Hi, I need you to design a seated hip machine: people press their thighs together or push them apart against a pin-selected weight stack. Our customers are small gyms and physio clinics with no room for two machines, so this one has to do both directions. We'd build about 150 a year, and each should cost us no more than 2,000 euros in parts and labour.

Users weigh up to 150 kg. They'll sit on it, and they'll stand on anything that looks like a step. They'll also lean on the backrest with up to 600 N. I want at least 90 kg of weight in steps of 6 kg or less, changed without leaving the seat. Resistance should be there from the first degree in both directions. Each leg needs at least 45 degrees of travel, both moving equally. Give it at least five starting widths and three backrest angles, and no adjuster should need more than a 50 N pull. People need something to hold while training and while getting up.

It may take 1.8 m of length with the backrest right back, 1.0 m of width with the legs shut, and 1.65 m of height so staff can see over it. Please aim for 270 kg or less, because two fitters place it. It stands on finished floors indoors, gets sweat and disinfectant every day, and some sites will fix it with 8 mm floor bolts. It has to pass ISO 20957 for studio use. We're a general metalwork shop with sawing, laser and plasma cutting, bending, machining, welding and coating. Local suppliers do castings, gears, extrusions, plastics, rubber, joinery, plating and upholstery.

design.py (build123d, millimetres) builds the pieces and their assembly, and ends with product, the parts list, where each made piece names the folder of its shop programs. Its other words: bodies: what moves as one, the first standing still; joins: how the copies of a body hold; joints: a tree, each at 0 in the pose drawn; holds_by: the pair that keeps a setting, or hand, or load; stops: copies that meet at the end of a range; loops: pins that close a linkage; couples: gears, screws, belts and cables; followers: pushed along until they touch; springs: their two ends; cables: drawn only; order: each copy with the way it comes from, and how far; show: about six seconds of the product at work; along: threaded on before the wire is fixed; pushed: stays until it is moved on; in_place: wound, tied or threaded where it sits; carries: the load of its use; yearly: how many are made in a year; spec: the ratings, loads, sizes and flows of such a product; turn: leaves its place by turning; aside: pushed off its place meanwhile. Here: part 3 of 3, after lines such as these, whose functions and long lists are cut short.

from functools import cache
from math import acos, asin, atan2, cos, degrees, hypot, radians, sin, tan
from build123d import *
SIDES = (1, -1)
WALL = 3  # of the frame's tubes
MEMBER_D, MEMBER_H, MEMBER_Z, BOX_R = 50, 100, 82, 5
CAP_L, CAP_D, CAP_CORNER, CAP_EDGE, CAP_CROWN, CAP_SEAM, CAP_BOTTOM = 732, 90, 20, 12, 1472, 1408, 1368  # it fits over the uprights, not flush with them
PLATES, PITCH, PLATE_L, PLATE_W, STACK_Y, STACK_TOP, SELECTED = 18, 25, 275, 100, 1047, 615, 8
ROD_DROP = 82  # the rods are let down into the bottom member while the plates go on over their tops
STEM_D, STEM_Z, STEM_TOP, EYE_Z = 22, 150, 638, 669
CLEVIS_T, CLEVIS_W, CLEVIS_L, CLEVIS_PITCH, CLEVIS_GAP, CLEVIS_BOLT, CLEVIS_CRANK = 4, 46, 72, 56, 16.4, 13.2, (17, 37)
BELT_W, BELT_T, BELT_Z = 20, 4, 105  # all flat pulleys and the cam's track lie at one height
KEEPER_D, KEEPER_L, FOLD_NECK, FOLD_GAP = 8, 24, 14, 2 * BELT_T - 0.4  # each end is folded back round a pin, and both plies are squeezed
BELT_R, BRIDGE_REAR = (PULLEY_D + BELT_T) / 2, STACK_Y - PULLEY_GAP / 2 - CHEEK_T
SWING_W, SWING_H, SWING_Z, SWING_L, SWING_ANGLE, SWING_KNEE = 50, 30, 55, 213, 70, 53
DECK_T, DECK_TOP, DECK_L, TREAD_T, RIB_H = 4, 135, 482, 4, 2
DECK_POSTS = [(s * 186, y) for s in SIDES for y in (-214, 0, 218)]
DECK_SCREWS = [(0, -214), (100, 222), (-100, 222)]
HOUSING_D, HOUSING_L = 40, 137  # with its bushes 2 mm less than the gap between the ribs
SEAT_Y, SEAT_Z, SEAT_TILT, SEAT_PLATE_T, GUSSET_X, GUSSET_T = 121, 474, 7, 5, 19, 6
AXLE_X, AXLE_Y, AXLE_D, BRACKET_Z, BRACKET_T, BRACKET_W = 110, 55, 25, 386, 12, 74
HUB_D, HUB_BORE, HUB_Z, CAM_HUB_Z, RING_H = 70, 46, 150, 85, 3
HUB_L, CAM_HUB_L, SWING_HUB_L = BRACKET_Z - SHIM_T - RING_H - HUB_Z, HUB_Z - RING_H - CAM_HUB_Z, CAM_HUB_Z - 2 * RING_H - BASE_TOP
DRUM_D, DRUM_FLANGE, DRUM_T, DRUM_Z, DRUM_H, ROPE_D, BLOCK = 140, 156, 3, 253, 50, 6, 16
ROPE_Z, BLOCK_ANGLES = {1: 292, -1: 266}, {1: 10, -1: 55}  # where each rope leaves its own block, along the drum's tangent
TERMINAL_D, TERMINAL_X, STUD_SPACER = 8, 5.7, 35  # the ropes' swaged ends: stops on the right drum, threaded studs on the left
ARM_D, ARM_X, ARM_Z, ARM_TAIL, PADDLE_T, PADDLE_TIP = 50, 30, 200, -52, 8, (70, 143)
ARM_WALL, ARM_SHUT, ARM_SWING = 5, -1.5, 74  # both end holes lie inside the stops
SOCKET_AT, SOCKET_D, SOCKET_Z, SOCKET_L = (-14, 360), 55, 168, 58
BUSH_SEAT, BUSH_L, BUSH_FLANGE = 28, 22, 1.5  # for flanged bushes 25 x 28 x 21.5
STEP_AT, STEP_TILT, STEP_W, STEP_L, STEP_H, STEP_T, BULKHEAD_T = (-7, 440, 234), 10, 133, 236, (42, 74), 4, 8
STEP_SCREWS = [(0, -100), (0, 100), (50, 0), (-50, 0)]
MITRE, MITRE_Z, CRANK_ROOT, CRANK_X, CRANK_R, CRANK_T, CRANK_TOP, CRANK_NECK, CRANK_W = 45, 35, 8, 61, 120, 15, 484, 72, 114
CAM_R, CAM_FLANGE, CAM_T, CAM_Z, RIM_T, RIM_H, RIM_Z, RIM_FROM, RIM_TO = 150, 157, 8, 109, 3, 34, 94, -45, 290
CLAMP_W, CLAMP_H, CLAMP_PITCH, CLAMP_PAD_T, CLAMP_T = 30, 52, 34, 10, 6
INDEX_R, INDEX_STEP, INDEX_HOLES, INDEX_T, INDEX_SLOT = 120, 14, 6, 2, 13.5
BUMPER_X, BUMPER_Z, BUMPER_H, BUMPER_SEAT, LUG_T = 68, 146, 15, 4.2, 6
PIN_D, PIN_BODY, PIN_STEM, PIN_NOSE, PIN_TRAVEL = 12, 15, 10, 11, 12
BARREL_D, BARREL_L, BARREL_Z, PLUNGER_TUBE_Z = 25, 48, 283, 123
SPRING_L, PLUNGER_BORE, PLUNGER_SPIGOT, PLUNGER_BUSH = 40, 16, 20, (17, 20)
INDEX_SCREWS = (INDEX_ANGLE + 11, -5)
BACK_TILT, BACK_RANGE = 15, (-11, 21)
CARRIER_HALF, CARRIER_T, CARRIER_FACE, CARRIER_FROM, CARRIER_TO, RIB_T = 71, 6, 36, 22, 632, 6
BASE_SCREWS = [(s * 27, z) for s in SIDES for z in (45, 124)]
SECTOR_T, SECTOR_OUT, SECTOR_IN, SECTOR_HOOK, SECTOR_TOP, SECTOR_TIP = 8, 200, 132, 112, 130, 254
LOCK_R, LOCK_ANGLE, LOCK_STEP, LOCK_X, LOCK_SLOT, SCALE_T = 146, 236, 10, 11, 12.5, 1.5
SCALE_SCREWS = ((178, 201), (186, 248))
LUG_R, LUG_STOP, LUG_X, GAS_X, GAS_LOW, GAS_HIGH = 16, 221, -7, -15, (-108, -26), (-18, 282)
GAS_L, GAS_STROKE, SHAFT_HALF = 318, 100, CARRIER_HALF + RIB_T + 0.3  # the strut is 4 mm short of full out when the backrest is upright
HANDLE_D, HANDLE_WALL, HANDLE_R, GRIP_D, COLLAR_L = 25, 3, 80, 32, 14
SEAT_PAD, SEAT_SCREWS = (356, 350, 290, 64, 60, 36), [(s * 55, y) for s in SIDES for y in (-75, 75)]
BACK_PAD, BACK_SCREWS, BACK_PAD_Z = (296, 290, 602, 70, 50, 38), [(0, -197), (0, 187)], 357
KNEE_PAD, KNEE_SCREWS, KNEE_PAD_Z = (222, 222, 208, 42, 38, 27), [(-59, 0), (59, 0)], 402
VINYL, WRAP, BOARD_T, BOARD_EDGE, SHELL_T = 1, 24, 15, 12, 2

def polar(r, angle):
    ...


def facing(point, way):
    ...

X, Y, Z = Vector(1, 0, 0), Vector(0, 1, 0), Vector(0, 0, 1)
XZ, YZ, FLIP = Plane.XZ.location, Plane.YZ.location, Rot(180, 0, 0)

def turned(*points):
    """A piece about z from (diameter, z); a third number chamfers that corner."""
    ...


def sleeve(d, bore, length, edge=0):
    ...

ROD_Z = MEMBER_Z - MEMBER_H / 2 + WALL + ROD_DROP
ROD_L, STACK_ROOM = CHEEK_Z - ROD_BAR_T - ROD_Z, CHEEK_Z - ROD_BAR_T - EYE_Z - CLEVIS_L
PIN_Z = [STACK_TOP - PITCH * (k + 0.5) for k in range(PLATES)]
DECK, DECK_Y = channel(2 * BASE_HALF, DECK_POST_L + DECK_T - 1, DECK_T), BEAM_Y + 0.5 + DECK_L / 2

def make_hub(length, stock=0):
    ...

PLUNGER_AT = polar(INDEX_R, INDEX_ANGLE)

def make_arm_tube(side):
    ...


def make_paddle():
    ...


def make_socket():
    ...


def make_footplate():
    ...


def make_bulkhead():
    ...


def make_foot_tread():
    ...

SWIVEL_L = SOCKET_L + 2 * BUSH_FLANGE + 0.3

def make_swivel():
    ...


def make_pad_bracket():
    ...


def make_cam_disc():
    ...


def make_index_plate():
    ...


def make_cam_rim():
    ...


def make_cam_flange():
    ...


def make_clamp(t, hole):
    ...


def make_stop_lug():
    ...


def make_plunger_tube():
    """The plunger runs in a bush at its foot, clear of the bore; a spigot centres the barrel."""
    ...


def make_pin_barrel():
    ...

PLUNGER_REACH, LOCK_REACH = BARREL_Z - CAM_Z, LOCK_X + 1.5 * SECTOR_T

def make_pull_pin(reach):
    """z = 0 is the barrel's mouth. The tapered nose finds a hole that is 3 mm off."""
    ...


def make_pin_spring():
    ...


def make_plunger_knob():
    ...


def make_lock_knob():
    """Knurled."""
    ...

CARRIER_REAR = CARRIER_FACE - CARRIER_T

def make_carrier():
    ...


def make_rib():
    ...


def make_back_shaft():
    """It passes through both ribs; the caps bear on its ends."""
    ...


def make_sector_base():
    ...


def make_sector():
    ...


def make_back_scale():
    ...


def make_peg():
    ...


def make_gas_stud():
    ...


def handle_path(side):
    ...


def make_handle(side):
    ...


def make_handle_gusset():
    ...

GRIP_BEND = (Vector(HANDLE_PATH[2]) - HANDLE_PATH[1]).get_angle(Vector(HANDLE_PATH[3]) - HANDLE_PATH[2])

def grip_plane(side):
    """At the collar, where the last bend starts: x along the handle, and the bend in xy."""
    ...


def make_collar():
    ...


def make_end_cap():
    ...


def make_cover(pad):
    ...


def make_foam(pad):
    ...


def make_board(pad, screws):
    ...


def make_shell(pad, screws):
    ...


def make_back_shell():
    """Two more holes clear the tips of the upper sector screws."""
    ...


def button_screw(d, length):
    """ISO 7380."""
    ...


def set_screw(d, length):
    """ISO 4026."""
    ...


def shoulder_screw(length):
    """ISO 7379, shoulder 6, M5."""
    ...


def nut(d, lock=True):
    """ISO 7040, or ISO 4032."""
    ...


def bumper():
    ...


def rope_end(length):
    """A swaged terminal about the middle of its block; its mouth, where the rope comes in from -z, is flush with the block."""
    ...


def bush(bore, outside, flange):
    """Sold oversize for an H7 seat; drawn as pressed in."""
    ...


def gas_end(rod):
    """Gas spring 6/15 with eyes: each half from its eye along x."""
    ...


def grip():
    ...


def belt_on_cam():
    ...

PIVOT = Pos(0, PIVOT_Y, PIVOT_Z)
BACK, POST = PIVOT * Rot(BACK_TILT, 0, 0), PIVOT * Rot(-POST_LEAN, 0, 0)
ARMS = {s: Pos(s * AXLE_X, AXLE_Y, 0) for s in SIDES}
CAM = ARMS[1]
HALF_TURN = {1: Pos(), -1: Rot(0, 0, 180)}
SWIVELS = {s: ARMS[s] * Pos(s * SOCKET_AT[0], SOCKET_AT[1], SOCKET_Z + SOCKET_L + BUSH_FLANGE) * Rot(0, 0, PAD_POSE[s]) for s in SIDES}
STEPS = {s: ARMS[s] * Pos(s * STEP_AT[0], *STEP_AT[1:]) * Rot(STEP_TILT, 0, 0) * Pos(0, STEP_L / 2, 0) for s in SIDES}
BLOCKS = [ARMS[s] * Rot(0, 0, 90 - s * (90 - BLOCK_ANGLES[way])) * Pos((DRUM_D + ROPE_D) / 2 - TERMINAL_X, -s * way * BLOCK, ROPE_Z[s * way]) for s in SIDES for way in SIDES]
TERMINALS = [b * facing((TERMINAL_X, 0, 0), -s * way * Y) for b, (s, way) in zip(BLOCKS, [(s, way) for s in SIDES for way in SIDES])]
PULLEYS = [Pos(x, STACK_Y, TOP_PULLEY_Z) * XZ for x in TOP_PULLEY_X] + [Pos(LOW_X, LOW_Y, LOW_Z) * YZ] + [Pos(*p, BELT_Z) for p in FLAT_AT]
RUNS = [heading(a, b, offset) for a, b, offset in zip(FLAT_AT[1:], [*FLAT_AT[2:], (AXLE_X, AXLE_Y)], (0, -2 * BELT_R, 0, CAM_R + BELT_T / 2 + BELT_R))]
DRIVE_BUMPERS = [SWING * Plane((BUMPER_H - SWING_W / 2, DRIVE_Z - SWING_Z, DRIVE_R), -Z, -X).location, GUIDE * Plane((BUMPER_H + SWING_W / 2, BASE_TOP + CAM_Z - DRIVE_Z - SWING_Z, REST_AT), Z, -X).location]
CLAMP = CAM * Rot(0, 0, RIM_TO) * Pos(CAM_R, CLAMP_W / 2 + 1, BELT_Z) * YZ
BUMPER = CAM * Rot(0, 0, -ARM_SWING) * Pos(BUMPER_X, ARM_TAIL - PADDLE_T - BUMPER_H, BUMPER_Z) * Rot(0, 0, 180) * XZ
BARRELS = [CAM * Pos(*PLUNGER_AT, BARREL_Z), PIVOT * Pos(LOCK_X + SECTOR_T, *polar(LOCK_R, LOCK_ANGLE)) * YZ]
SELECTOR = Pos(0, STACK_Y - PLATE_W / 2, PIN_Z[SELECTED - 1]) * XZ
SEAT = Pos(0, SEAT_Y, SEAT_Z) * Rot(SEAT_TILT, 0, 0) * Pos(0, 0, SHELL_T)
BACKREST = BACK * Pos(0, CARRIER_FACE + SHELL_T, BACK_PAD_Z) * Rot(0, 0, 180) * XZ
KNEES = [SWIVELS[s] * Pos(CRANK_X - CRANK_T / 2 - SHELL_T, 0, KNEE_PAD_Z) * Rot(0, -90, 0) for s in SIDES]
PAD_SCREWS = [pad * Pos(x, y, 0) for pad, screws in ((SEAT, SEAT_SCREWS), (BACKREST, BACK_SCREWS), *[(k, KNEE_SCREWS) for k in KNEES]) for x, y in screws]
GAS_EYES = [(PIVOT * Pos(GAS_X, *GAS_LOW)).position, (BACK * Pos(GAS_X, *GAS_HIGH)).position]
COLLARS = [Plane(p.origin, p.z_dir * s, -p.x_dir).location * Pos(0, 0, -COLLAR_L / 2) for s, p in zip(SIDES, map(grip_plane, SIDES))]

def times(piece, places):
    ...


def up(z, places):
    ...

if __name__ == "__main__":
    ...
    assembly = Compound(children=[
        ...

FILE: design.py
        *times(rope_end(94), TERMINALS[2:]),  # Rope stud
        *times(sleeve(13, 8.4, STUD_SPACER), up(BLOCK, TERMINALS[2:])),  # Stud spacer
        *times(nut(8, lock=False), [t * Pos(0, 0, BLOCK + STUD_SPACER + k * 6.8) for t in TERMINALS[2:] for k in (0, 1)]),  # Stud nut
        ARMS[1] * Pos(ARM_X, 0, ARM_Z) * make_arm_tube(1),  # Right arm tube-1

        ARMS[-1] * Pos(-ARM_X, 0, ARM_Z) * make_arm_tube(-1),  # Left arm tube-1

        *times(make_paddle(), [ARMS[s] * Pos(0, ARM_TAIL - PADDLE_T * (s < 0), 0) * HALF_TURN[s] * XZ for s in SIDES]),  # Paddle
        *times(make_socket(), up(-BUSH_FLANGE - SOCKET_L, SWIVELS.values())),  # Socket
        *times(bush(25, BUSH_SEAT, 35), [p * q for p in SWIVELS.values() for q in (Pos(0, 0, -BUSH_FLANGE), Pos(0, 0, -BUSH_FLANGE - SOCKET_L) * FLIP)] + [PIVOT * facing((s * HOUSING_L / 2, 0, 0), s * X) for s in SIDES]),  # Pivot bush
        *times(make_footplate(), STEPS.values()),  # Footplate
        *times(make_bulkhead(), [p * Pos(0, BULKHEAD_T - STEP_L / 2, 0) * XZ for p in STEPS.values()]),  # Bulkhead
        *times(make_foot_tread(), STEPS.values()),  # Foot tread
        *times(button_screw(4, 8), up(TREAD_T, [p * Pos(x, y, 0) for p in STEPS.values() for x, y in STEP_SCREWS] + [Pos(x, DECK_Y + y, DECK_TOP) for x, y in DECK_SCREWS])),  # Tread screw
        *times(make_swivel(), SWIVELS.values()),  # Swivel
        *times(make_pad_bracket(), SWIVELS.values()),  # Pad bracket
        *times(sleeve(30, 10.5, 2.5), up(-SWIVEL_L - 2.5, SWIVELS.values())),  # Swivel washer
        *times(button_screw(10, 20), [p * Pos(0, 0, -SWIVEL_L - 2.5) * FLIP for p in SWIVELS.values()]),  # Swivel screw
        CAM * Pos(0, 0, CAM_HUB_Z) * make_hub(CAM_HUB_L),  # Cam hub-1
        CAM * Pos(0, 0, CAM_Z) * make_cam_disc(),  # Cam disc-1
        CAM * Pos(0, 0, RIM_Z) * make_cam_rim(),  # Cam rim-1
        *times(make_cam_flange(), [CAM * Pos(0, 0, z) for z in (RIM_Z - RIM_T, RIM_Z + RIM_H)]),  # Cam flange
        CLAMP * Pos(0, 0, -CLAMP_PAD_T) * make_clamp(CLAMP_PAD_T, 8),  # Clamp pad-1
        CLAMP * Pos(0, 0, FOLD_GAP) * make_clamp(CLAMP_T, 9),  # Clamp plate-1
        *times(button_screw(8, 25), [CLAMP * Pos(0, k * CLAMP_PITCH / 2, FOLD_GAP + CLAMP_T) for k in SIDES]),  # Clamp screw
        CAM * Pos(0, 0, BELT_Z - BELT_W / 2) * belt_on_cam(),  # Belt wrap-1
        CAM * Pos(0, 0, CAM_Z + CAM_T) * make_index_plate(),  # Index plate-1
        *times(button_screw(6, 10), [*[CAM * Pos(*polar(INDEX_R, a), CAM_Z + CAM_T + INDEX_T) for a in INDEX_SCREWS], PIVOT * Pos(SECTOR_T / 2 + SCALE_T, *polar(*SCALE_SCREWS[1])) * YZ]),  # Scale screw
        BUMPER * Pos(0, 0, -LUG_T) * make_stop_lug(),  # Stop lug-1
        BUMPER * bumper(),  # Bumper-1
        *times(button_screw(5, 10), up(BUMPER_SEAT, [BUMPER, *DRIVE_BUMPERS])),  # Bumper screw
        CAM * Pos(*PLUNGER_AT, PLUNGER_TUBE_Z) * make_plunger_tube(),  # Plunger tube-1
        CAM * Pos(*PLUNGER_AT, PLUNGER_TUBE_Z) * sleeve(PLUNGER_BUSH[0], PIN_BODY + 0.06, PLUNGER_BUSH[1], 0.4),  # Plunger bush-1
        *times(make_pin_barrel(), BARRELS),  # Pin barrel
        *times(make_pin_spring(), up(2, BARRELS)),  # Pin spring
        BARRELS[0] * make_pull_pin(PLUNGER_REACH),  # Plunger-1
        BARRELS[1] * make_pull_pin(LOCK_REACH),  # Lock pin-1
        BARRELS[0] * Pos(0, 0, BARREL_L) * make_plunger_knob(),  # Plunger knob-1
        BARRELS[1] * Pos(0, 0, BARREL_L) * make_lock_knob(),  # Lock knob-1
        BACK * Pos(0, CARRIER_FACE, 0) * XZ * make_carrier(),  # Carrier-1
        *times(make_rib(), [BACK * Pos(x, 0, 0) * YZ for x in (CARRIER_HALF, -CARRIER_HALF - RIB_T)]),  # Rib
        PIVOT * Pos(-SHAFT_HALF, 0, 0) * YZ * make_back_shaft(),  # Back shaft-1
        BACK * Pos(0, CARRIER_REAR, 0) * XZ * make_sector_base(),  # Sector base-1
        *times(button_screw(6, 12), [BACK * Pos(x, CARRIER_REAR - CARRIER_T, z) * XZ for x, z in BASE_SCREWS]),  # Sector screw
        PIVOT * Pos(-SECTOR_T / 2, 0, 0) * YZ * make_sector(),  # Sector-1
        PIVOT * Pos(SECTOR_T / 2, 0, 0) * YZ * make_back_scale(),  # Back scale-1
        PIVOT * facing((-SECTOR_T / 2, *polar(*SCALE_SCREWS[0])), -X) * make_peg(),  # Peg-1
        PIVOT * facing((SECTOR_T / 2 + SCALE_T, *polar(*SCALE_SCREWS[0])), X) * button_screw(6, 20),  # Peg screw-1
        BACK * Pos(-CARRIER_HALF, *GAS_HIGH) * YZ * make_gas_stud(),  # Gas stud-1
        Plane(GAS_EYES[0], GAS_EYES[1] - GAS_EYES[0], X).location * gas_end(False),  # Gas spring tube-1
        Plane(GAS_EYES[1], GAS_EYES[0] - GAS_EYES[1], X).location * gas_end(True),  # Gas spring rod-1
        facing(GAS_EYES[1] - 6.5 * X, X) * shoulder_screw(10),  # Upper gas pin-1
        facing(GAS_EYES[0] - 4 * X, X) * shoulder_screw(20),  # Lower gas pin-1
        facing(GAS_EYES[0] + 3 * X, X) * sleeve(12, 6.4, 5),  # Gas spacer-1
        facing(GAS_EYES[0] - 4 * X, -X) * nut(5),  # Gas nut-1
        PIVOT * make_handle(1),  # Right handle-1
        PIVOT * make_handle(-1),  # Left handle-1
        *times(make_handle_gusset(), [PIVOT * Pos(handle_path(s)[0] - Z * HANDLE_D / 2) * HALF_TURN[s] * XZ * Pos(0, 0, -RIB_T / 2) for s in SIDES]),  # Handle gusset
        *times(grip(), [PIVOT * grip_plane(s).location for s in SIDES]),  # Grip
        *times(make_collar(), [PIVOT * c for c in COLLARS]),  # Collar
        *times(set_screw(3, 5), [PIVOT * c * facing((HANDLE_D / 2 + 5, 0, COLLAR_L / 2), X) for c in COLLARS]),  # Collar screw
        *times(make_end_cap(), [PIVOT * facing(p[3], p[3] - p[2]) for p in map(handle_path, SIDES)]),  # End cap
        SEAT * make_board(SEAT_PAD, SEAT_SCREWS),  # Seat board-1
        SEAT * make_foam(SEAT_PAD),  # Seat foam-1
        SEAT * make_cover(SEAT_PAD),  # Seat cover-1
        SEAT * Pos(0, 0, -SHELL_T) * make_shell(SEAT_PAD, SEAT_SCREWS),  # Seat shell-1
        BACKREST * make_board(BACK_PAD, BACK_SCREWS),  # Back board-1
        BACKREST * make_foam(BACK_PAD),  # Back foam-1
        BACKREST * make_cover(BACK_PAD),  # Back cover-1
        BACKREST * Pos(0, 0, -SHELL_T) * make_back_shell(),  # Back shell-1
        *times(make_board(KNEE_PAD, KNEE_SCREWS), KNEES),  # Knee board
        *times(make_foam(KNEE_PAD), KNEES),  # Knee foam
        *times(make_cover(KNEE_PAD), KNEES),  # Knee cover
        *times(make_shell(KNEE_PAD, KNEE_SCREWS), up(-SHELL_T, KNEES)),  # Knee shell
        *times(turned((8, -13.5), (9.8, -13.5), (9.8, 0), (22, 0), (22, 1.5), (8, 1.5)), up(BOARD_T, PAD_SCREWS)),  # Tee nut
        *times(button_screw(8, 20), [p * FLIP * Pos(0, 0, SHELL_T + t) for p, t in zip(PAD_SCREWS, [SEAT_PLATE_T] * 4 + [CARRIER_T] * 2)]),  # Pad screw
        *times(button_screw(8, 30), [p * FLIP * Pos(0, 0, SHELL_T + CRANK_T) for p in PAD_SCREWS[6:]]),  # Knee screw
    ])


def copies(name, *numbers):
    return [f"{name}-{n}" for n in numbers]


def first(name, count, start=1):
    return copies(name, *range(start, count + 1))


def each(number, *names):
    return [f"{name}-{number}" for name in names]


def made(material, finish, *names, **more):
    return {n: {"folder": n.lower().replace(" ", "_"), "material": material, "finish": finish, **more} for n in names}


def bought(what, *names, finish="zinc steel", **more):
    return {n: {"bought": what, "finish": finish, **more} for n in names}


def thread(male, d, pitch, start, end):
    return [{"male": male, "d": d, "pitch": pitch, "from": [0, 0, start], "to": [0, 0, end]}]


def joined(how, pairs):
    return [[a, b, how] for a, others in pairs for b in others]


def put(way, travel, *names):
    """One step a name; a list of names goes in together."""
    return [{"put": n if isinstance(n, list) else [n], "from": list(way), "travel": travel} for n in names]


def group(name, start, *steps):
    return [{"group": name, "steps": [{"put": [start]}, *[s for part in steps for s in part]]}]


def axis(place):
    return place.z_axis.direction


def hinge(name, on, place, **more):
    return {"name": name, "type": "hinge", "on": on, "moves": name, "at": place.position, "axis": axis(place), **more}


def rope(body, place, r, angle, sense, z=0):
    """A point and heading on a circle about the place's z."""
    point = (place * Pos(*polar(r, angle), z)).position
    return [body, point, (place * Pos(*polar(r, angle), z) * Pos(*polar(sense, angle + 90), 0)).position - point]


# each pulley's body and sense, and where the belt lies on it
WRAPS = [("frame", -1, (180, 90)), ("frame", -1, (90, 0)), ("frame", -1, (0, -90)), ("frame", -1, (0, -90)), ("frame", 1, (90, RUNS[0] - 90)), ("frame", 1, (RUNS[0] - 90, 250, RUNS[1] - 90)),
         ("swing arm", -1, (RUNS[1] + 90, 90, RUNS[2] + 90)), ("swing arm", -1, (RUNS[2] + 90, -15, RUNS[3] + 90))]


def belt_cord(z):
    """The flat belt is drawn as its five cords side by side."""
    track = CAM * Pos(0, 0, BELT_Z), CAM_R + BELT_T / 2
    return [["stack", [0, STACK_Y - z, EYE_Z + CLEVIS_L], Z],
            *[rope(body, p, BELT_R, a, sense, z) for p, (body, sense, angles) in zip(PULLEYS, WRAPS) for a in angles],
            *[rope(body, *track, RUNS[3] - 90 + a, 1, z) for body, a in (("swing arm", 0), ("swing arm", 35), ("cam", 45))]]


def coupling_rope(sense):
    """From a block of the right drum, across the middle, to one of the left drum."""
    r, z, leave = (DRUM_D + ROPE_D) / 2, ROPE_Z[sense], 180 - degrees(acos((DRUM_D + ROPE_D) / 2 / AXLE_X))
    wrap = lambda arm, way: [*[(arm, r, BLOCK_ANGLES[way] + way * a) for a in [0, 55] + [100] * (way < 0)],
                             *[("frame", r, leave - 45)] * (way > 0), ("frame", r, way * leave)]
    return [rope(b, ARMS[1], q, a, sense, z) for b, q, a in wrap("right arm", sense)] + [rope(b, ARMS[-1], q, 180 - a, -sense, z) for b, q, a in wrap("left arm", -sense)[::-1]]


def stroke(start, end):
    """There and back. The belt has two drives, the swing arm outward and the cam inward, so the stack's lift is worked out here."""
    for arm in end, start:
        out, back = max(arm - start, 0), max(start - arm, 0)
        lift = {"frame": LIFT_OUT * out + LIFT_IN * back, "swing arm": LIFT_IN * back}
        pulleys = {f"pulley {k}": sense * degrees(lift[body] / BELT_R) for k, (body, sense, _) in enumerate(WRAPS, 1)}
        yield {"move": {"right arm": arm, "swing arm": out, "stack": lift["frame"], **pulleys}, "seconds": 1.1}


def wheel(k):
    return each(k, "Pulley", "Pulley bearing inner")


def bearing(k):
    return each(k, "Hub bearing outer", "Hub bearing inner")


def threaded_on(name, bottom):
    """Over the tops of the lowered rods, and down."""
    return [{"put": name, "path": [(ROD_Z + ROD_L - ROD_DROP + 3 - bottom) * Z, -200 * Y], "aside": {rod: -ROD_DROP * Z for rod in first("Guide rod", 2)}}]


def collar_step(k, side):
    """It slides on from the handle's end and round the bend."""
    bend, (*_, start, end) = PIVOT * grip_plane(side).location, handle_path(side)
    return {"put": [f"Collar-{k}"], "turn": {"at": (bend * Pos(0, HANDLE_R, 0)).position, "axis": axis(bend), "angle": GRIP_BEND}, "from": (end - start).normalized(), "travel": 220}

def pad_steps(name, pad, k, place, nuts):
    way = axis(place)
    return group(name, f"{pad} board-{k}", put(way, 30, copies("Tee nut", *nuts)), put(way, 80, f"{pad} foam-{k}", f"{pad} cover-{k}"), put(-way, 20, f"{pad} shell-{k}"))


def arm_steps(k, s, tube):
    way, step, right = s * X, axis(STEPS[s]), s > 0
    ends = [put(axis(TERMINALS[n - 1]), 120, *([f"Rope stop-{n}"] if right else [*each(n - 2, "Rope stud", "Stud spacer"), *copies("Stud nut", 2 * n - 5, 2 * n - 4)]))
            + put(BLOCKS[n - 1].x_axis.direction, 20, copies("Rope screw", 2 * n - 1, 2 * n)) for n in (2 * k - 1, 2 * k)]
    return group(f"arm {k}", f"Hub-{k}", put(way, 100, tube), put(Z, 200, f"Drum flange-{2 * k - 1}", f"Drum barrel-{k}", f"Drum flange-{2 * k}"), *[put(BLOCKS[n - 1].x_axis.direction, 30, f"Rope block-{n}") for n in (2 * k - 1, 2 * k)],
                 put(-Y, 100, f"Paddle-{k}"), put(-way, 100, f"Socket-{k}"), put(Y, 50, f"Bulkhead-{k}"), put(step, 300, f"Footplate-{k}"), put(Z, 250, "Plunger tube-1", "Pin barrel-1") * right,
                 put(-Z, 60, bearing(2 * k - 1), f"Pivot bush-{2 * k}"), put(Z, 250, f"Hub spacer-{k}", bearing(2 * k), f"Pivot bush-{2 * k - 1}"), put(step, 200, f"Foot tread-{k}", first("Tread screw", 4 * k, 4 * k - 3)), *ends,
                 (put(-Z, 300, "Plunger bush-1", "Pin spring-1", "Plunger-1") + put(Z, 60, "Plunger knob-1") + put(-Z, 100, "Axle ring-3", "@cam", "Axle ring-2", "@swing arm")) * right)


STEEL, BLACK, BRIGHT = "mild steel S235", "#1d1d1f paint", "zinc steel"
ARM_TUBES = {1: "Right arm tube-1", 2: "Left arm tube-1"}
UPRIGHTS, HANDLES, HANDS = each(1, "Right upright", "Left upright"), each(1, "Right handle", "Left handle"), ((1, 1), (2, -1))
STACK = ["Top plate-1", *first("Weight plate", PLATES - 1)]
PADS = [("Seat", 1), ("Back", 1), ("Knee", 1), ("Knee", 2)]
LIFT_IN, LIFT_OUT = radians(CAM_R + BELT_T / 2), 2.8  # mm of belt a degree: the lever is 152 mm inward, and 153 to 170 mm outward
PULLEY_UNIT = "gym belt pulley 88 x 28, crowned, glass-filled nylon, with two 6200 bearings and a sleeve 10 x 32"
GAS_UNIT = f"gas strut 6/15 with eye ends, {GAS_L} long, stroke {GAS_STROKE}, 180 N"
GAS_OUT = GAS_L - (GAS_EYES[1] - GAS_EYES[0]).length
SPRING_SEATS = [[(b * Pos(0, 0, z)).position for z in (2 + SPRING_L, 2)] for b in BARRELS]

product = {
    "name": "Selectorized inner and outer thigh machine",
    "yearly": 150,
    "pieces": {
        **made(STEEL, BLACK, "Right upright", "Left upright", "Tower foot", "Bottom member", "Bolt sleeve", "Top cheek", "Rod bar", "Grab ear", "Grab foot", "Bridge", "Shroud spacer", "Top plate", "Weight plate",
               "Pulley ear", "Tapped ear", "Pulley boss", "Guide boss", "Pulley cover", "Guide cover", "Return post", "Stub", "Stub cap", "Floor beam", "Spine",
               "Rear wall", "Platform post", "Platform", "Pivot housing", "Seat gusset", "Axle bracket", "Seat plate", "Axle post", "Lock plate", "Buffer web", "Buffer bar",
               "Swing hub", "Swing tube", "Swing lug", "Guide stub", "Swing cap", "Drive lug",
               "Gas lug", "Axle cap", "Hub", "Drum barrel", "Drum flange", "Rope block", "Socket", "Footplate", "Bulkhead",
               "Cam hub", "Cam disc", "Cam rim", "Cam flange", "Clamp pad", "Clamp plate", "Stop lug", "Plunger tube", "Pin barrel", "Carrier", "Rib",
               "Sector base", "Sector", "Peg", "Gas stud", "Handle gusset"),
        **made("structural steel S355", BLACK, "Base plate", "Rear post", "Tower flange", "Pulley plate", "Arm stop", "Stop web", "Right arm tube", "Left arm tube", "Paddle", "Swivel", "Pad bracket", "Right handle", "Left handle"),
        **made(STEEL, "#4a4644 paint", "Grab bar"),
        **made(STEEL, BRIGHT, "Clevis plate", "Axle ring"),
        **made("steel DC01", BLACK, "Rear shield"),
        **made("steel C45", BRIGHT, "Stem", "Back shaft"),

        **made("steel C45", BRIGHT, "Plunger", "Lock pin", threads=thread(True, 8, 1.25, BARREL_L + 2.5, BARREL_L + 12)),
        **made("steel C45", BRIGHT, "Selector pin", threads=thread(True, 8, 1.25, 10.5, 20)),
        **made("steel C45", "chrome", "Guide rod"),
        **made("hardened shaft steel", "steel", "Axle"),
        **made("stainless steel 304", "stainless steel", "Index plate", "Back scale"),
        **made("spring steel", "steel", "Pin spring"),
        **made("aluminium 6061-T6", "aluminium", "Collar", "End cap", "Hub spacer", "Cam spacer", "Swing spacer"),
        **made("aluminium 6061-T6", "aluminium", "Plunger knob", "Lock knob", threads=thread(False, 8, 1.25, 0, 16)),
        **made("aluminium 6061-T6", "aluminium", "Selector knob", threads=thread(False, 8, 1.25, 8, 24)),
        **made("aluminium 6061-T6", "#c01820 paint", "Guide sleeve"),
        **made("aluminium 6063-T6", "#2a2a2c paint", "Slot strip", "Right corner strip", "Left corner strip"),
        **made("ABS", "#1b1b1d plastic", "Top cap", "Header", "Trim", "Panel", "Placard", "Placard sheet", "Seat shell", "Back shell", "Knee shell"),
        **made("rubber", "black rubber", "Tower shoe", "Rear shoe", "Side shoe", "Buffer", "Stop ring", "Platform tread", "Foot tread"),
        **made("plywood", "plywood", "Seat board", "Back board", "Knee board"),
        **made("foam", "grey foam", "Seat foam", "Back foam", "Knee foam"),
        **made("leather", "#3c3d42 leather", "Seat cover", "Back cover", "Knee cover"),  # upholstery vinyl
        **bought("ISO7380 M4x8", "Tread screw"),  # knobs, and screws in pieces that turn or shake, get thread locker
        **bought("ISO7380 M4x16", "Platform screw"),
        **bought("ISO7380 M5x8", "Bridge screw", finish="blackened steel"),
        **bought("ISO7380 M5x10", "Bumper screw"),
        **bought("ISO7380 M5x12", "Header screw"),
        **bought("ISO7380 M5x16", "Cap screw", "Shield screw"),
        **bought("ISO7380 M5x20", "Placard screw"),
        **bought("ISO7380 M5x35", "Holder screw"),
        **bought("ISO7380 M5x50", "Shroud screw"),
        **bought("ISO7380 M6x10", "Scale screw"),
        **bought("ISO7380 M6x12", "Sector screw", finish="blackened steel"),
        **bought("ISO7380 M6x16", "Buffer screw"),
        **bought("ISO7380 M6x20", "Peg screw"),
        **bought("ISO7380 M6x25", "Belt bolt"),
        **bought("ISO7380 M8x20", "Pad screw"),
        **bought("ISO7380 M8x25", "Flange screw", "Clamp screw"),
        **bought("ISO7380 M8x30", "Knee screw"),
        **bought("ISO7380 M10x20", "Rod screw", "Swivel screw"),
        **bought("ISO7380 M10x25", "Axle screw", finish="blackened steel"),
        **bought("ISO7380 M10x40", "Clevis bolt"),
        **bought("ISO7380 M10x45", "Inner pulley bolt"),
        **bought("ISO7380 M10x50", "Low pulley bolt", "Flat pulley bolt"),
        **bought("ISO7380 M10x55", "Top pulley bolt"),
        **bought("ISO7380 M10x60", "Stem screw"),
        **bought("ISO4762 M10x70", "Frame bolt"),
        **bought("ISO4026 M3x5", "Collar screw"),
        **bought("ISO4026 M8x6", "Rope screw"),
        **bought("TAPPING 4.8x25", "Strip screw"),
        **bought("ISO2338 8x24", "Keeper pin", finish="steel"),
        **bought("ISO7089 M10", "Clevis washer"),
        **bought("ISO4032 M8", "Stud nut"),
        **bought("ISO4032 M10", "Eye nut"),
        **bought("ISO7040 M5", "Gas nut"),
        **bought("ISO7040 M6", "Belt nut"),
        **bought("ISO7040 M10", "Lock nut"),
        **bought(PULLEY_UNIT, "Pulley", material="PA6-GF30", finish="#1b1b1d plastic"),
        **bought(PULLEY_UNIT, "Pulley bearing inner", material="bearing steel 100Cr6", finish="steel"),
        **bought("BEARING 6205", "Hub bearing outer", "Hub bearing inner", finish="steel"),
        **bought("blind rivet nut M8, countersunk head, sheet 1.5-4.5, steel", "Rivet nut", material="zinc steel", threads=thread(False, 8, 1.25, -10.5, -18.5)),
        **bought("blind rivet nut M5, reduced head, sheet 0.5-3, steel", "Cover nut", material="zinc steel", threads=thread(False, 5, 0.8, -6.4, -11.9)),
        **bought("swaged shank stop for 5 mm steel rope, 8 x 32, head 12", "Rope stop", material="stainless steel 316", finish="stainless steel"),
        **bought("swaged stud terminal M8 for 5 mm steel rope, 110 long", "Rope stud", material="stainless steel 316", finish="stainless steel", threads=thread(True, 8, 1.25, 38, 94)),
        **bought("round spacer M8 x 35, bore 8.4, outside 13, steel", "Stud spacer", material="mild steel"),
        **bought("tee nut M8 x 15, four prongs, steel", "Tee nut", material="mild steel", threads=thread(False, 8, 1.25, -13.5, 1.5)),
        **bought("eye bolt DIN 444 M10 x 45, form LB", "Eye bolt", material="zinc steel", threads=thread(True, 10, 1.5, -11, -45)),
        **bought("shoulder screw 6 x 10, M5, ISO 7379, 12.9", "Upper gas pin", material="alloy steel 12.9", threads=thread(True, 5, 0.8, 0, -9.5)),
        **bought("shoulder screw 6 x 20, M5, ISO 7379, 12.9", "Lower gas pin", material="alloy steel 12.9", threads=thread(True, 5, 0.8, 0, -9.5)),
        **bought("shim ring DIN 988 10 x 16 x 0.5, steel", "Pulley shim", material="mild steel", finish="steel"),  # chosen to suit the stiff fork as welded
        **bought("shim ring DIN 988 25 x 35 x 2, steel", "Axle shim", material="mild steel", finish="steel"),  # 0 to 4 mm, chosen to fill the gap under the bracket as welded
        **bought("large or penny washer ISO7093 M10, 30 x 2.5, zinc steel", "Swivel washer", material="mild steel"),
        **bought("round spacer M6 x 5, bore 6.4, outside 12, nylon", "Gas spacer", material="PA6", finish="black plastic"),
        **bought("flanged plain bush 20 x 23 x 21.5, flange 30, plastic", "Plate bush", material="filled pa6 with solid lubricant", finish="dark grey plastic"),
        **bought("flanged plain bush 25 x 28 x 21.5, flange 35, plastic", "Pivot bush", material="filled pa6 with solid lubricant", finish="dark grey plastic"),
        **bought("wrapped composite bush 15 x 17 x 20", "Plunger bush", material="mild steel strip with sintered bronze and PTFE lining", finish="tin-plated steel"),
        **bought("ring magnet 20 x 10 x 5, magnetised along, neodymium", "Pin magnet", material="neodymium magnet", finish="nickel"),
        **bought("screw-on rubber bumper 30 x 15, M5", "Bumper", material="rubber", finish="black rubber"),
        **bought("screw-on polyurethane bumper 30 x 15, 90 Shore A, M5", "Drive bumper", material="TPU", finish="black rubber"),
        **bought("screw-on rubber buffer 50 x 25, M6", "Arm buffer", material="rubber", finish="black rubber"),
        **bought("screw-on bottle holder for gym equipment, 250 high, ring 87, moulded", "Bottle holder", material="ABS", finish="#1b1b1d plastic"),
        **bought("rubber grip sleeve 25 x 32 x 250", "Grip", material="rubber", finish="#454342 rubber", flexible=True),
        **bought("flat belt 20 x 4, aramid cords in polyurethane, 12 kN", "Belt end", "Belt wrap", material="TPU", finish="#2c2c2e rubber", flexible=True),  # the two ends of the one belt among the cables
        **bought(GAS_UNIT, "Gas spring tube", material=STEEL, finish="black paint", grams=90),
        **bought(GAS_UNIT, "Gas spring rod", material="steel C35", finish="chrome", grams=38),
    },
    "bodies": {
        "frame": UPRIGHTS,
        # the pin may pick any plate; those that rise with it in this one are taken as one body
        "stack": STACK[:SELECTED] + first("Plate bush", 2 * SELECTED) + first("Guide sleeve", 2) + [c for k in (1, 2) for c in each(k, "Clevis plate", "Clevis washer", "Belt bolt", "Belt nut")] + ["Lock nut-7"]
                 + each(1, "Stem", "Stem screw", "Eye bolt", "Eye nut", "Clevis bolt", "Keeper pin", "Belt end", "Selector pin", "Selector knob", "Pin magnet"),
        **{f"{hand} arm": each(k, "Hub", "Drum barrel", "Paddle", "Socket", "Footplate", "Bulkhead", "Foot tread") + [ARM_TUBES[k]] + first("Tread screw", 4 * k, 4 * k - 3) + first("Rope screw", 4 * k, 4 * k - 3)
           + each(2 * k - 1, "Drum flange", "Rope block", "Pivot bush", "Hub bearing outer") + each(2 * k, "Drum flange", "Rope block", "Pivot bush", "Hub bearing outer")
           + own for k, hand, own in ((1, "right", each(1, "Plunger tube", "Plunger bush", "Pin barrel", "Pin spring") + first("Rope stop", 2)),
                                      (2, "left", first("Rope stud", 2) + first("Stud spacer", 2) + first("Stud nut", 4)))},
        **{f"{hand} pad": each(k, "Swivel", "Pad bracket", "Swivel washer", "Swivel screw", "Knee board", "Knee foam", "Knee cover", "Knee shell")
           + copies("Knee screw", 2 * k - 1, 2 * k) + copies("Tee nut", 2 * k + 5, 2 * k + 6) for k, hand in ((1, "right"), (2, "left"))},
        "cam": each(1, "Cam hub", "Cam disc", "Cam rim", "Clamp pad", "Clamp plate", "Belt wrap", "Index plate", "Stop lug", "Bumper", "Drive lug", "Drive bumper") + ["Keeper pin-2"]
               + [c for k in (1, 2) for c in each(k, "Cam flange", "Clamp screw", "Scale screw", "Bumper screw")] + copies("Hub bearing outer", 5, 6),
        "swing arm": each(1, "Swing hub", "Swing tube", "Swing lug", "Guide stub", "Swing cap", "Guide cover") + first("Guide boss", 2) + copies("Flat pulley bolt", 2, 3)
                     + [c for k in (7, 8) for c in each(k, "Hub bearing outer", "Pulley bearing inner")],
        "plunger": each(1, "Plunger", "Plunger knob"),
        "lock pin": each(1, "Lock pin", "Lock knob"),
        "backrest": each(1, "Carrier", "Back shaft", "Sector base", "Sector", "Back scale", "Peg", "Peg screw", "Gas stud", "Upper gas pin", "Back board", "Back foam", "Back cover", "Back shell")
                    + HANDLES + first("Sector screw", 4) + ["Scale screw-3"] + [c for k in (1, 2) for c in each(k, "Rib", "Handle gusset", "Grip", "Collar", "Collar screw", "End cap")
                                                                                + each(k + 2, "Axle cap", "Axle screw") + each(k + 4, "Tee nut", "Pad screw")],
        "gas tube": ["Gas spring tube-1"],
        "gas rod": ["Gas spring rod-1"],
        **{f"pulley {k}": [f"Pulley-{k}"] for k in range(1, len(PULLEYS) + 1)},
    },
    "joins": joined("weld", [  # MIG
        *[(u, ["Bottom member-1", f"Tower foot-{k}", *first("Top cheek", 2)]) for k, u in enumerate(UPRIGHTS, 1)],
        ("Rod bar-1", first("Top cheek", 2)), ("Bottom member-1", first("Bolt sleeve", 4)),
        *[(f"Grab ear-{k}", [f"Grab foot-{k}", f"Grab bar-{(k + 1) // 2}"]) for k in range(1, 5)],
        ("Pulley plate-1", each(1, "Pulley ear", "Tapped ear")),
        ("Base plate-1", first("Floor beam", 2) + each(1, "Spine", "Tower flange", "Rear wall", "Return post", "Rear post", "Axle post", "Arm stop") + ["Drive lug-2"]),
        ("Floor beam-1", first("Platform post", 3) + each(1, "Stub", "Tower flange")),
        ("Floor beam-2", first("Platform post", 6, 4) + ["Tower flange-1"]),
        ("Stub-1", each(1, "Stub cap", "Pulley boss")), ("Spine-1", each(2, "Stub cap", "Pulley boss") + each(1, "Tower flange", "Buffer web")), ("Buffer web-1", ["Buffer bar-1"]),
        ("Swing tube-1", each(1, "Swing hub", "Swing lug", "Guide stub")), ("Guide stub-1", ["Swing cap-1", *first("Guide boss", 2)]),
        ("Rear post-1", first("Seat gusset", 2) + each(1, "Pivot housing", "Lock plate", "Gas lug")),
        *[(g, each(1, "Axle bracket", "Seat plate")) for g in first("Seat gusset", 2)],
        ("Stop web-1", each(1, "Axle post", "Arm stop", "Base plate")), ("Lock plate-1", ["Pin barrel-2"]),
        *[(f"{n}-{k}", copies("Drum flange", 2 * k - 1, 2 * k)) for n in ("Hub", "Drum barrel") for k in (1, 2)],
        *[(tube, each(k, "Hub", "Paddle", "Socket", "Bulkhead")) for k, tube in ARM_TUBES.items()],
        *[(f"{a}-{k}", [f"{b}-{k}"]) for a, b in (("Bulkhead", "Footplate"), ("Swivel", "Pad bracket")) for k in (1, 2)],
        *[(f"Drum barrel-{k}", copies("Rope block", 2 * k - 1, 2 * k)) for k in (1, 2)],
        ("Plunger tube-1", each(1, "Right arm tube", "Pin barrel")),
        ("Cam disc-1", each(1, "Cam hub", "Cam rim", "Clamp pad", "Stop lug", "Drive lug")), ("Cam rim-1", first("Cam flange", 2)),
        ("Rib-1", each(1, "Carrier", "Right handle")), ("Rib-2", each(1, "Carrier", "Left handle", "Gas stud")), ("Sector-1", ["Sector base-1"]),
        *[(f"Handle gusset-{k}", [f"Rib-{k}", handle]) for k, handle in enumerate(HANDLES, 1)],
    ]) + joined("press", [
        ("Plunger tube-1", ["Plunger bush-1"]),
        *[(hub, copies("Hub bearing outer", 2 * k - 1, 2 * k)) for k, hub in enumerate(("Hub-1", "Hub-2", "Cam hub-1", "Swing hub-1"), 1)],
        *[(seat, copies("Pivot bush", 2 * k - 1, 2 * k)) for k, seat in enumerate(("Socket-1", "Socket-2", "Pivot housing-1"), 1)],
        *[(weight, copies("Plate bush", 2 * k - 1, 2 * k)) for k, weight in enumerate(STACK[1:], 2)],
        *[(f"Guide sleeve-{k}", [STACK[0], f"Plate bush-{k}"]) for k in (1, 2)],
        *[(handle, [f"Grip-{k}"]) for k, handle in enumerate(HANDLES, 1)],  # stretched on with air
    ]) + joined("crimp", [
        (UPRIGHTS[0], copies("Rivet nut", 1, 2, 3, 4, 9, 10) + copies("Cover nut", 1, 2, 3, 4, 9, 10, 11)), (UPRIGHTS[1], first("Rivet nut", 8, 5) + first("Cover nut", 8, 5) + first("Cover nut", 18, 12)),
    ]) + joined("glue", [
        *[(f"Tower foot-{k}", [f"Tower shoe-{k}"]) for k in (1, 2)], ("Base plate-1", ["Rear shoe-1", *first("Side shoe", 2)]), ("Arm stop-1", ["Stop ring-1"]), ("Placard-1", ["Placard sheet-1"]), ("Selector knob-1", ["Pin magnet-1"]),
        *[(handle, [f"End cap-{k}"]) for k, handle in enumerate(HANDLES, 1)],
        *[(f"{pad} board-{k}", each(k, f"{pad} foam", f"{pad} cover")) for pad, k in PADS],  # a cover is sewn from three panels and stapled to its board
    ]) + joined("rests", [(STACK[k - 1], STACK[k:k + 1] or first("Buffer", 2)) for k in range(2, PLATES + 1) if k != SELECTED] + [(panel, ["Trim-1"]) for panel in first("Panel", 2)] + [(buffer, ["Bottom member-1"]) for buffer in first("Buffer", 2)])
       + joined("clamp", [("Belt end-1", ["Keeper pin-1"]), ("Belt wrap-1", ["Clamp plate-1", "Keeper pin-2"])]) + [["Pin magnet-1", STACK[SELECTED - 1], "magnet"]],
    "joints": [
        hinge("right arm", "frame", ARMS[1] * Pos(0, 0, HUB_Z) * FLIP, range=[ARM_SHUT, ARM_SWING], holds_by="hand"),  # swung by the thighs
        hinge("left arm", "frame", ARMS[-1] * Pos(0, 0, HUB_Z), range=[ARM_SHUT, ARM_SWING]),
        {"name": "stack", "type": "slide", "on": "frame", "moves": "stack", "at": [0, STACK_Y, STACK_TOP], "axis": Z, "range": [0, STACK_ROOM], "holds_by": "load"},  # the belt lifts it 126 mm in a 45 degree stroke, and it falls back
        {"name": "plunger", "type": "slide", "on": "right arm", "moves": "plunger", "at": BARRELS[0].position, "axis": Z, "range": [0, PIN_TRAVEL]},
        hinge("cam", "frame", CAM * Pos(0, 0, CAM_Z) * FLIP, range=[ARM_SHUT - (INDEX_HOLES - 1) * INDEX_STEP, ARM_SWING]),
        hinge("swing arm", "frame", CAM * Pos(0, 0, SWING_Z) * FLIP, range=[0, ARM_SWING]),
        hinge("right pad", "right arm", SWIVELS[1], holds_by="hand"),
        hinge("left pad", "left arm", SWIVELS[-1], holds_by="hand"),
        {"name": "lock pin", "type": "slide", "on": "frame", "moves": "lock pin", "at": BARRELS[1].position, "axis": X, "range": [0, PIN_TRAVEL]},
        hinge("backrest", "frame", PIVOT * YZ, range=BACK_RANGE, after={"lock pin": PIN_TRAVEL}, holds_by=["Lock pin-1", "Sector-1"]),
        hinge("gas tube", "frame", facing(GAS_EYES[0], X), range=[-20, 25]),
        {"name": "gas rod", "type": "slide", "on": "gas tube", "moves": "gas rod", "at": GAS_EYES[1], "axis": (GAS_EYES[1] - GAS_EYES[0]).normalized(), "range": [GAS_OUT - GAS_STROKE, GAS_OUT]},
        *[hinge(f"pulley {k}", body, p) for k, (p, (body, _, _)) in enumerate(zip(PULLEYS, WRAPS), 1)],
    ],
    "stops": [{"joint": joint, "at": at, "between": pair} for joint, at, pair in (
        ("right arm", ARM_SHUT, each(1, "Socket", "Arm buffer")), ("left arm", ARM_SHUT, each(2, "Socket", "Arm buffer")), ("left arm", ARM_SWING, ["Paddle-2", "Stop ring-1"]),
        ("swing arm", 0, ["Guide stub-1", "Drive bumper-2"]), ("stack", 0, STACK[SELECTED - 1:SELECTED + 1]), ("stack", STACK_ROOM, each(1, "Clevis plate", "Rod bar")),
        ("plunger", 0, each(1, "Plunger knob", "Pin barrel")), ("plunger", PIN_TRAVEL, each(1, "Plunger", "Pin barrel")), *[("backrest", end, each(1, "Sector", "Gas lug")) for end in BACK_RANGE],
        ("lock pin", 0, ["Lock knob-1", "Pin barrel-2"]), ("lock pin", PIN_TRAVEL, ["Lock pin-1", "Pin barrel-2"]))],
    "loops": [{"between": ["gas rod", "backrest"], "at": GAS_EYES[1], "axis": X}],
    "couples": [{"follows": "left arm", "drive": "right arm", "ratio": 1, "cable": True}],  # by the two crossed ropes
    "followers": [
        {"joint": "cam", "between": ["Cam disc-1", "Plunger-1"], "pushed": True},  # with the plunger lifted the cam stays, and the arms swing to another start
        {"joint": "swing arm", "between": ["Swing lug-1", "Drive bumper-1"], "pushed": True},  # the belt brings it back
    ],
    "springs": [{"copy": f"Pin spring-{k}", "from": [on, ends[0]], "to": [pin, ends[1]]} for k, on, pin, ends in zip((1, 2), ("right arm", "frame"), ("plunger", "lock pin"), SPRING_SEATS)],
    "cables": [
        *[{"d": BELT_T, "finish": "#2c2c2e rubber", "through": belt_cord(k * BELT_T)} for k in range(-2, 3)],
        *[{"d": ROPE_D, "finish": "black plastic", "through": coupling_rope(sense)} for sense in SIDES],  # 5 mm steel rope of 7 x 19 wires in a jacket, 16 kN
        {"d": 6, "finish": "#55565a plastic", "through": [["stack", [4, STACK_Y - PLATE_W / 2 - 8, PIN_Z[0]], [0, -0.3, -1]], ["stack", (SELECTOR * Pos(0, 13, 18)).position, -Z]]},  # the pin's coiled tether, drawn straight
    ],
    "order": [
        {"put": ["Bottom member-1"]}, *put(Y, 70, first("Bolt sleeve", 4)), *put(X, 100, UPRIGHTS[0]), *put(-X, 100, UPRIGHTS[1]), *put(-Z, 50, first("Tower foot", 2)), *put(Z, 100, "Top cheek-1", "Top cheek-2"), *put(-Y, 100, "Rod bar-1"),
        *put(-Z, 50, first("Tower shoe", 2)), *put(-X, 40, first("Rivet nut", 4)), *put(X, 40, first("Rivet nut", 8, 5)), *put(-Y, 40, copies("Rivet nut", 9, 10)),
        *put(Y, 30, first("Cover nut", 8)), *put(-X, 30, copies("Cover nut", 9, 10, 11, 17, 18)), *put(X, 30, first("Cover nut", 14, 12)), *put(-Y, 30, copies("Cover nut", 15, 16)),
        {"put": first("Guide rod", 2), "turn": {"at": [0, STACK_Y, MEMBER_Z + (MEMBER_H - WALL) / 2], "axis": X, "angle": 3}, "path": [[0, *polar(30, 93)], -200 * Y]},
        *threaded_on(first("Buffer", 2), MEMBER_Z + MEMBER_H / 2),
        *[s for k in range(PLATES, 0, -1) for s in group(f"plate {k}", STACK[k - 1], put(Z, 40, *[first("Guide sleeve", 2)] * (k == 1), copies("Plate bush", 2 * k - 1, 2 * k))) + threaded_on([f"@plate {k}"], PIN_Z[k - 1] - PITCH / 2)],
        *put(Z, 100, first("Rod screw", 2)),
        {"put": ["Stem-1"], "path": [[0, 0, 540], [0, -200, 0]]}, *put(-Y, 100, "Stem screw-1"),
        *group("fold", "Belt end-1", put(Y, 40, "Keeper pin-1")),
        *group("clevis", "Clevis plate-1", put(-X, 30, "@fold", "Clevis washer-1", "Eye bolt-1", "Clevis washer-2", "Clevis plate-2"), put(-Z, 50, "Eye nut-1"),
               put(X, 60, ["Clevis bolt-1", *first("Belt bolt", 2)]), put(-X, 40, ["Lock nut-7", *first("Belt nut", 2)])),
        *put(Z, 60, "@clevis"),
        *put(Z, 120, wheel(1), wheel(2)), *put(Y, 80, first("Top pulley bolt", 2)), *put(-Y, 50, copies("Lock nut", 5, 6)),
        *group("low pulley", "Pulley plate-1", put(Y, 50, each(1, "Pulley ear", "Tapped ear")), put(Y, 120, wheel(3), first("Pulley shim", 2)), put(X, 70, "Low pulley bolt-1")),
        *put(-Y, 120, "@low pulley", copies("Flange screw", 9, 10)),
        *[s for k, side in HANDS for s in group(f"grab bar {k}", f"Grab bar-{k}", put(Y, 50, copies("Grab ear", 2 * k - 1, 2 * k), copies("Grab foot", 2 * k - 1, 2 * k)))
          + put(-Y, 150, f"@grab bar {k}") + put(-side * X, 40, first("Flange screw", 4 * k, 4 * k - 3))],
        *group("stub", "Stub-1", put(Z, 60, "Pulley boss-1")), *group("spine", "Spine-1", put(Z, 60, "Pulley boss-2")),

        *group("seat frame", "Base plate-1", put(Z, 120, "Tower flange-1", first("Floor beam", 2), "Return post-1", "Drive lug-2", "@spine", "Buffer web-1", "Buffer bar-1", "Rear wall-1", "@stub", first("Stub cap", 2), first("Platform post", 6)),
               put(Z, 150, each(1, "Axle post", "Arm stop"), "Stop web-1", "Rear post-1", "Pivot housing-1"), put(-Y, 150, "Gas lug-1", "Lock plate-1"), put(X, 150, "Pin barrel-2", "Seat gusset-1"),
               put(-X, 150, "Seat gusset-2"), put(Y, 250, "Axle bracket-1"), put(Z, 50, "Seat plate-1"), put(X, 50, "Pivot bush-5"), put(-X, 50, "Pivot bush-6"), put(-Z, 50, "Rear shoe-1", first("Side shoe", 2)),
               put(-X, 150, "Pin spring-2", "Lock pin-1"), put(X, 50, "Lock knob-1"), put(Z, 80, "Stop ring-1"),
               put(axis(DRIVE_BUMPERS[1]), 25, "Drive bumper-2", "Bumper screw-3"), *[put(s * X, 40, *each(k, "Arm buffer", "Buffer screw")) for k, s in HANDS]),
        *put(-Y, 200, "@seat frame"), *put(-Y, 100, first("Frame bolt", 4)), *put(Y, 50, first("Lock nut", 4)),
        *group("shroud", "Trim-1", put(Z, 50, first("Slot strip", 2) + each(1, "Right corner strip", "Left corner strip")), put(Z, 1300, first("Panel", 2)), put(Z, 50, "Bridge-1", first("Strip screw", 8, 5)), put(-Z, 50, first("Strip screw", 4))),
        {"put": ["@shroud"], "path": [-5 * Y, 1 * Z, -30 * Y]}, *put(-Y, 120, first("Bridge screw", 2)), *put(Y, 100, first("Shroud spacer", 6)), *put(-X, 55, first("Shroud screw", 3)), *put(X, 55, first("Shroud screw", 6, 4)),
        *put(Z, 100, wheel(4), wheel(5), wheel(6), "Pulley cover-1", ["Flat pulley bolt-1", *first("Inner pulley bolt", 2)]),
        *put(Z, 100, "Platform-1", "Platform tread-1", first("Platform screw", len(DECK_POSTS)) + first("Tread screw", 11, 9)),
        *group("swing arm", "Swing tube-1", put(Z, 60, "Swing hub-1", "Swing lug-1", "Guide stub-1", first("Guide boss", 2), "Swing cap-1"), put(-Z, 40, bearing(7)),
               put(Z, 60, "Swing spacer-1", bearing(8), wheel(7), wheel(8), "Guide cover-1", copies("Flat pulley bolt", 2, 3))),
        *group("cam", "Cam hub-1", put(Z, 80, "Cam disc-1", "Cam rim-1", "Cam flange-2"), put(-Z, 60, "Cam flange-1", "Drive lug-1"), put(axis(CLAMP), 60, "Clamp pad-1"), put(Z, 60, "Stop lug-1"),
               put(-Z, 40, bearing(5)), put(Z, 60, "Cam spacer-1", bearing(6), "Index plate-1", first("Scale screw", 2)), put(axis(BUMPER), 25, "Bumper-1", "Bumper screw-1"), put(axis(DRIVE_BUMPERS[0]), 25, "Drive bumper-1", "Bumper screw-2"),
               [{"put": ["Belt wrap-1"], "in_place": "threaded"}], put(Z, 40, "Keeper pin-2"), put(axis(CLAMP), 50, "Clamp plate-1", first("Clamp screw", 2))),
        *arm_steps(1, 1, ARM_TUBES[1]), *arm_steps(2, -1, ARM_TUBES[2]), *put(Z, 30, copies("Axle ring", 1, 4)),
        *put(X, 400, "@arm 1"), *put(-X, 400, "@arm 2"), *[s for k, side in HANDS for s in put(side * X, 80, f"Axle ring-{k + 4}", f"Axle shim-{k}")],
        *put(Z, 450, first("Axle", 2)), *put(Z, 120, first("Axle cap", 2), first("Axle screw", 2)), *put(-Z, 40, copies("Axle cap", 5, 6), copies("Axle screw", 5, 6)),
        *group("sector", "Sector-1", put(Y, 50, "Sector base-1"), put(X, 50, "Back scale-1", ["Scale screw-3", "Peg screw-1"]), put(-X, 50, "Peg-1")),

        *group("carrier", "Carrier-1", put(X, 50, "Rib-1", HANDLES[0]), put(-X, 50, "Rib-2", HANDLES[1]), put(-Z, 100, first("Handle gusset", 2)), put(-Y, 80, "Gas stud-1", "@sector"), put(-axis(BACKREST), 60, first("Sector screw", 4))),
        {**put(-Y, 500, "@carrier")[0], "aside": {c: X * PIN_TRAVEL for c in each(1, "Lock pin", "Lock knob")}},
        *put(X, 200, "Back shaft-1"), *put(X, 50, "Axle cap-3", "Axle screw-3"), *put(-X, 50, "Axle cap-4", "Axle screw-4"),
        *[s for k, side in HANDS for s in [collar_step(k, side), {"put": [f"Grip-{k}"], "along": HANDLES[k - 1]}] + put(Y, 40, f"End cap-{k}") + put((PIVOT * COLLARS[k - 1]).x_axis.direction, 30, f"Collar screw-{k}")],
        *put(-Y, 250, each(1, "Gas spring tube", "Gas spring rod")), *put(-Y, 120, "Gas spacer-1"), *put(X, 40, each(1, "Upper gas pin", "Lower gas pin")), *put(-X, 30, "Gas nut-1"),
        *pad_steps("seat", "Seat", 1, SEAT, (1, 2, 3, 4)), *put(Z, 100, "@seat"), {"put": first("Pad screw", 4), "path": [-25 * axis(SEAT), 300 * Y]},
        *pad_steps("back", "Back", 1, BACKREST, (5, 6)), *put(axis(BACKREST), 100, "@back"), *put(-axis(BACKREST), 60, copies("Pad screw", 5, 6)),
        *[s for k in (1, 2) for s in pad_steps(f"knee pad {k}", "Knee", k, KNEES[k - 1], (2 * k + 5, 2 * k + 6))
          + group(f"swivel {k}", f"Swivel-{k}", put(Z, 100, f"Pad bracket-{k}"), put(axis(KNEES[k - 1]), 100, f"@knee pad {k}"), put(-axis(KNEES[k - 1]), 50, copies("Knee screw", 2 * k - 1, 2 * k)))
          + put(Z, 100, f"@swivel {k}") + put(-Z, 25, f"Swivel washer-{k}", f"Swivel screw-{k}")],
        *put(-Y, 120, "Header-1"), *put(X, 20, first("Header screw", 2)), *put(-X, 20, copies("Header screw", 3, 4)),
        *put(Y, 50, "Rear shield-1", first("Shield screw", 6)), *put(Z, 120, "Top cap-1"), *put(Y, 40, first("Cap screw", 2)),
        *put(-Y, 40, "Placard-1", first("Placard screw", 2), "Placard sheet-1"), *put(-X, 60, "Bottle holder-1", first("Holder screw", 2)),
        *group("selector", "Selector knob-1", put(Y, 30, "Pin magnet-1"), put(Y, 40, "Selector pin-1")), *put(-Y, 200, "@selector"),
    ],
    "show": [  # outer thigh; then arms, pads and backrest are reset; inner thigh
        *stroke(0, 45), {"move": {"plunger": PIN_TRAVEL, "lock pin": PIN_TRAVEL}, "seconds": 0.3},
        {"move": {"right arm": 3 * INDEX_STEP, "backrest": LOCK_STEP, "right pad": 180, "left pad": -180}, "seconds": 1.3},
        {"move": {"plunger": 0, "lock pin": 0}, "seconds": 0.3}, *stroke(3 * INDEX_STEP, 0),
    ],
    "carries": [{"on": ["Seat board-1"], "newtons": 1500}],
    "spec": {"size": [None, None, CAP_CROWN], "work": [{"drive": "right arm", "by": "foot", "out": "swing arm", "travel": ARM_SWING}],
             "loads": [{"on": "Back board-1", "newtons": 600, "way": -axis(BACKREST)}, {"on": "Platform-1", "newtons": 1500, "way": -Z}, {"on": "Footplate-1", "newtons": 1500, "way": -Z},
                       {"on": "Right handle-1", "newtons": 750, "way": -Z, "at": (PIVOT * Pos((handle_path(1)[2] + handle_path(1)[3]) / 2)).position}, {"on": "Grab bar-1", "newtons": 500, "way": -Y}]},
}
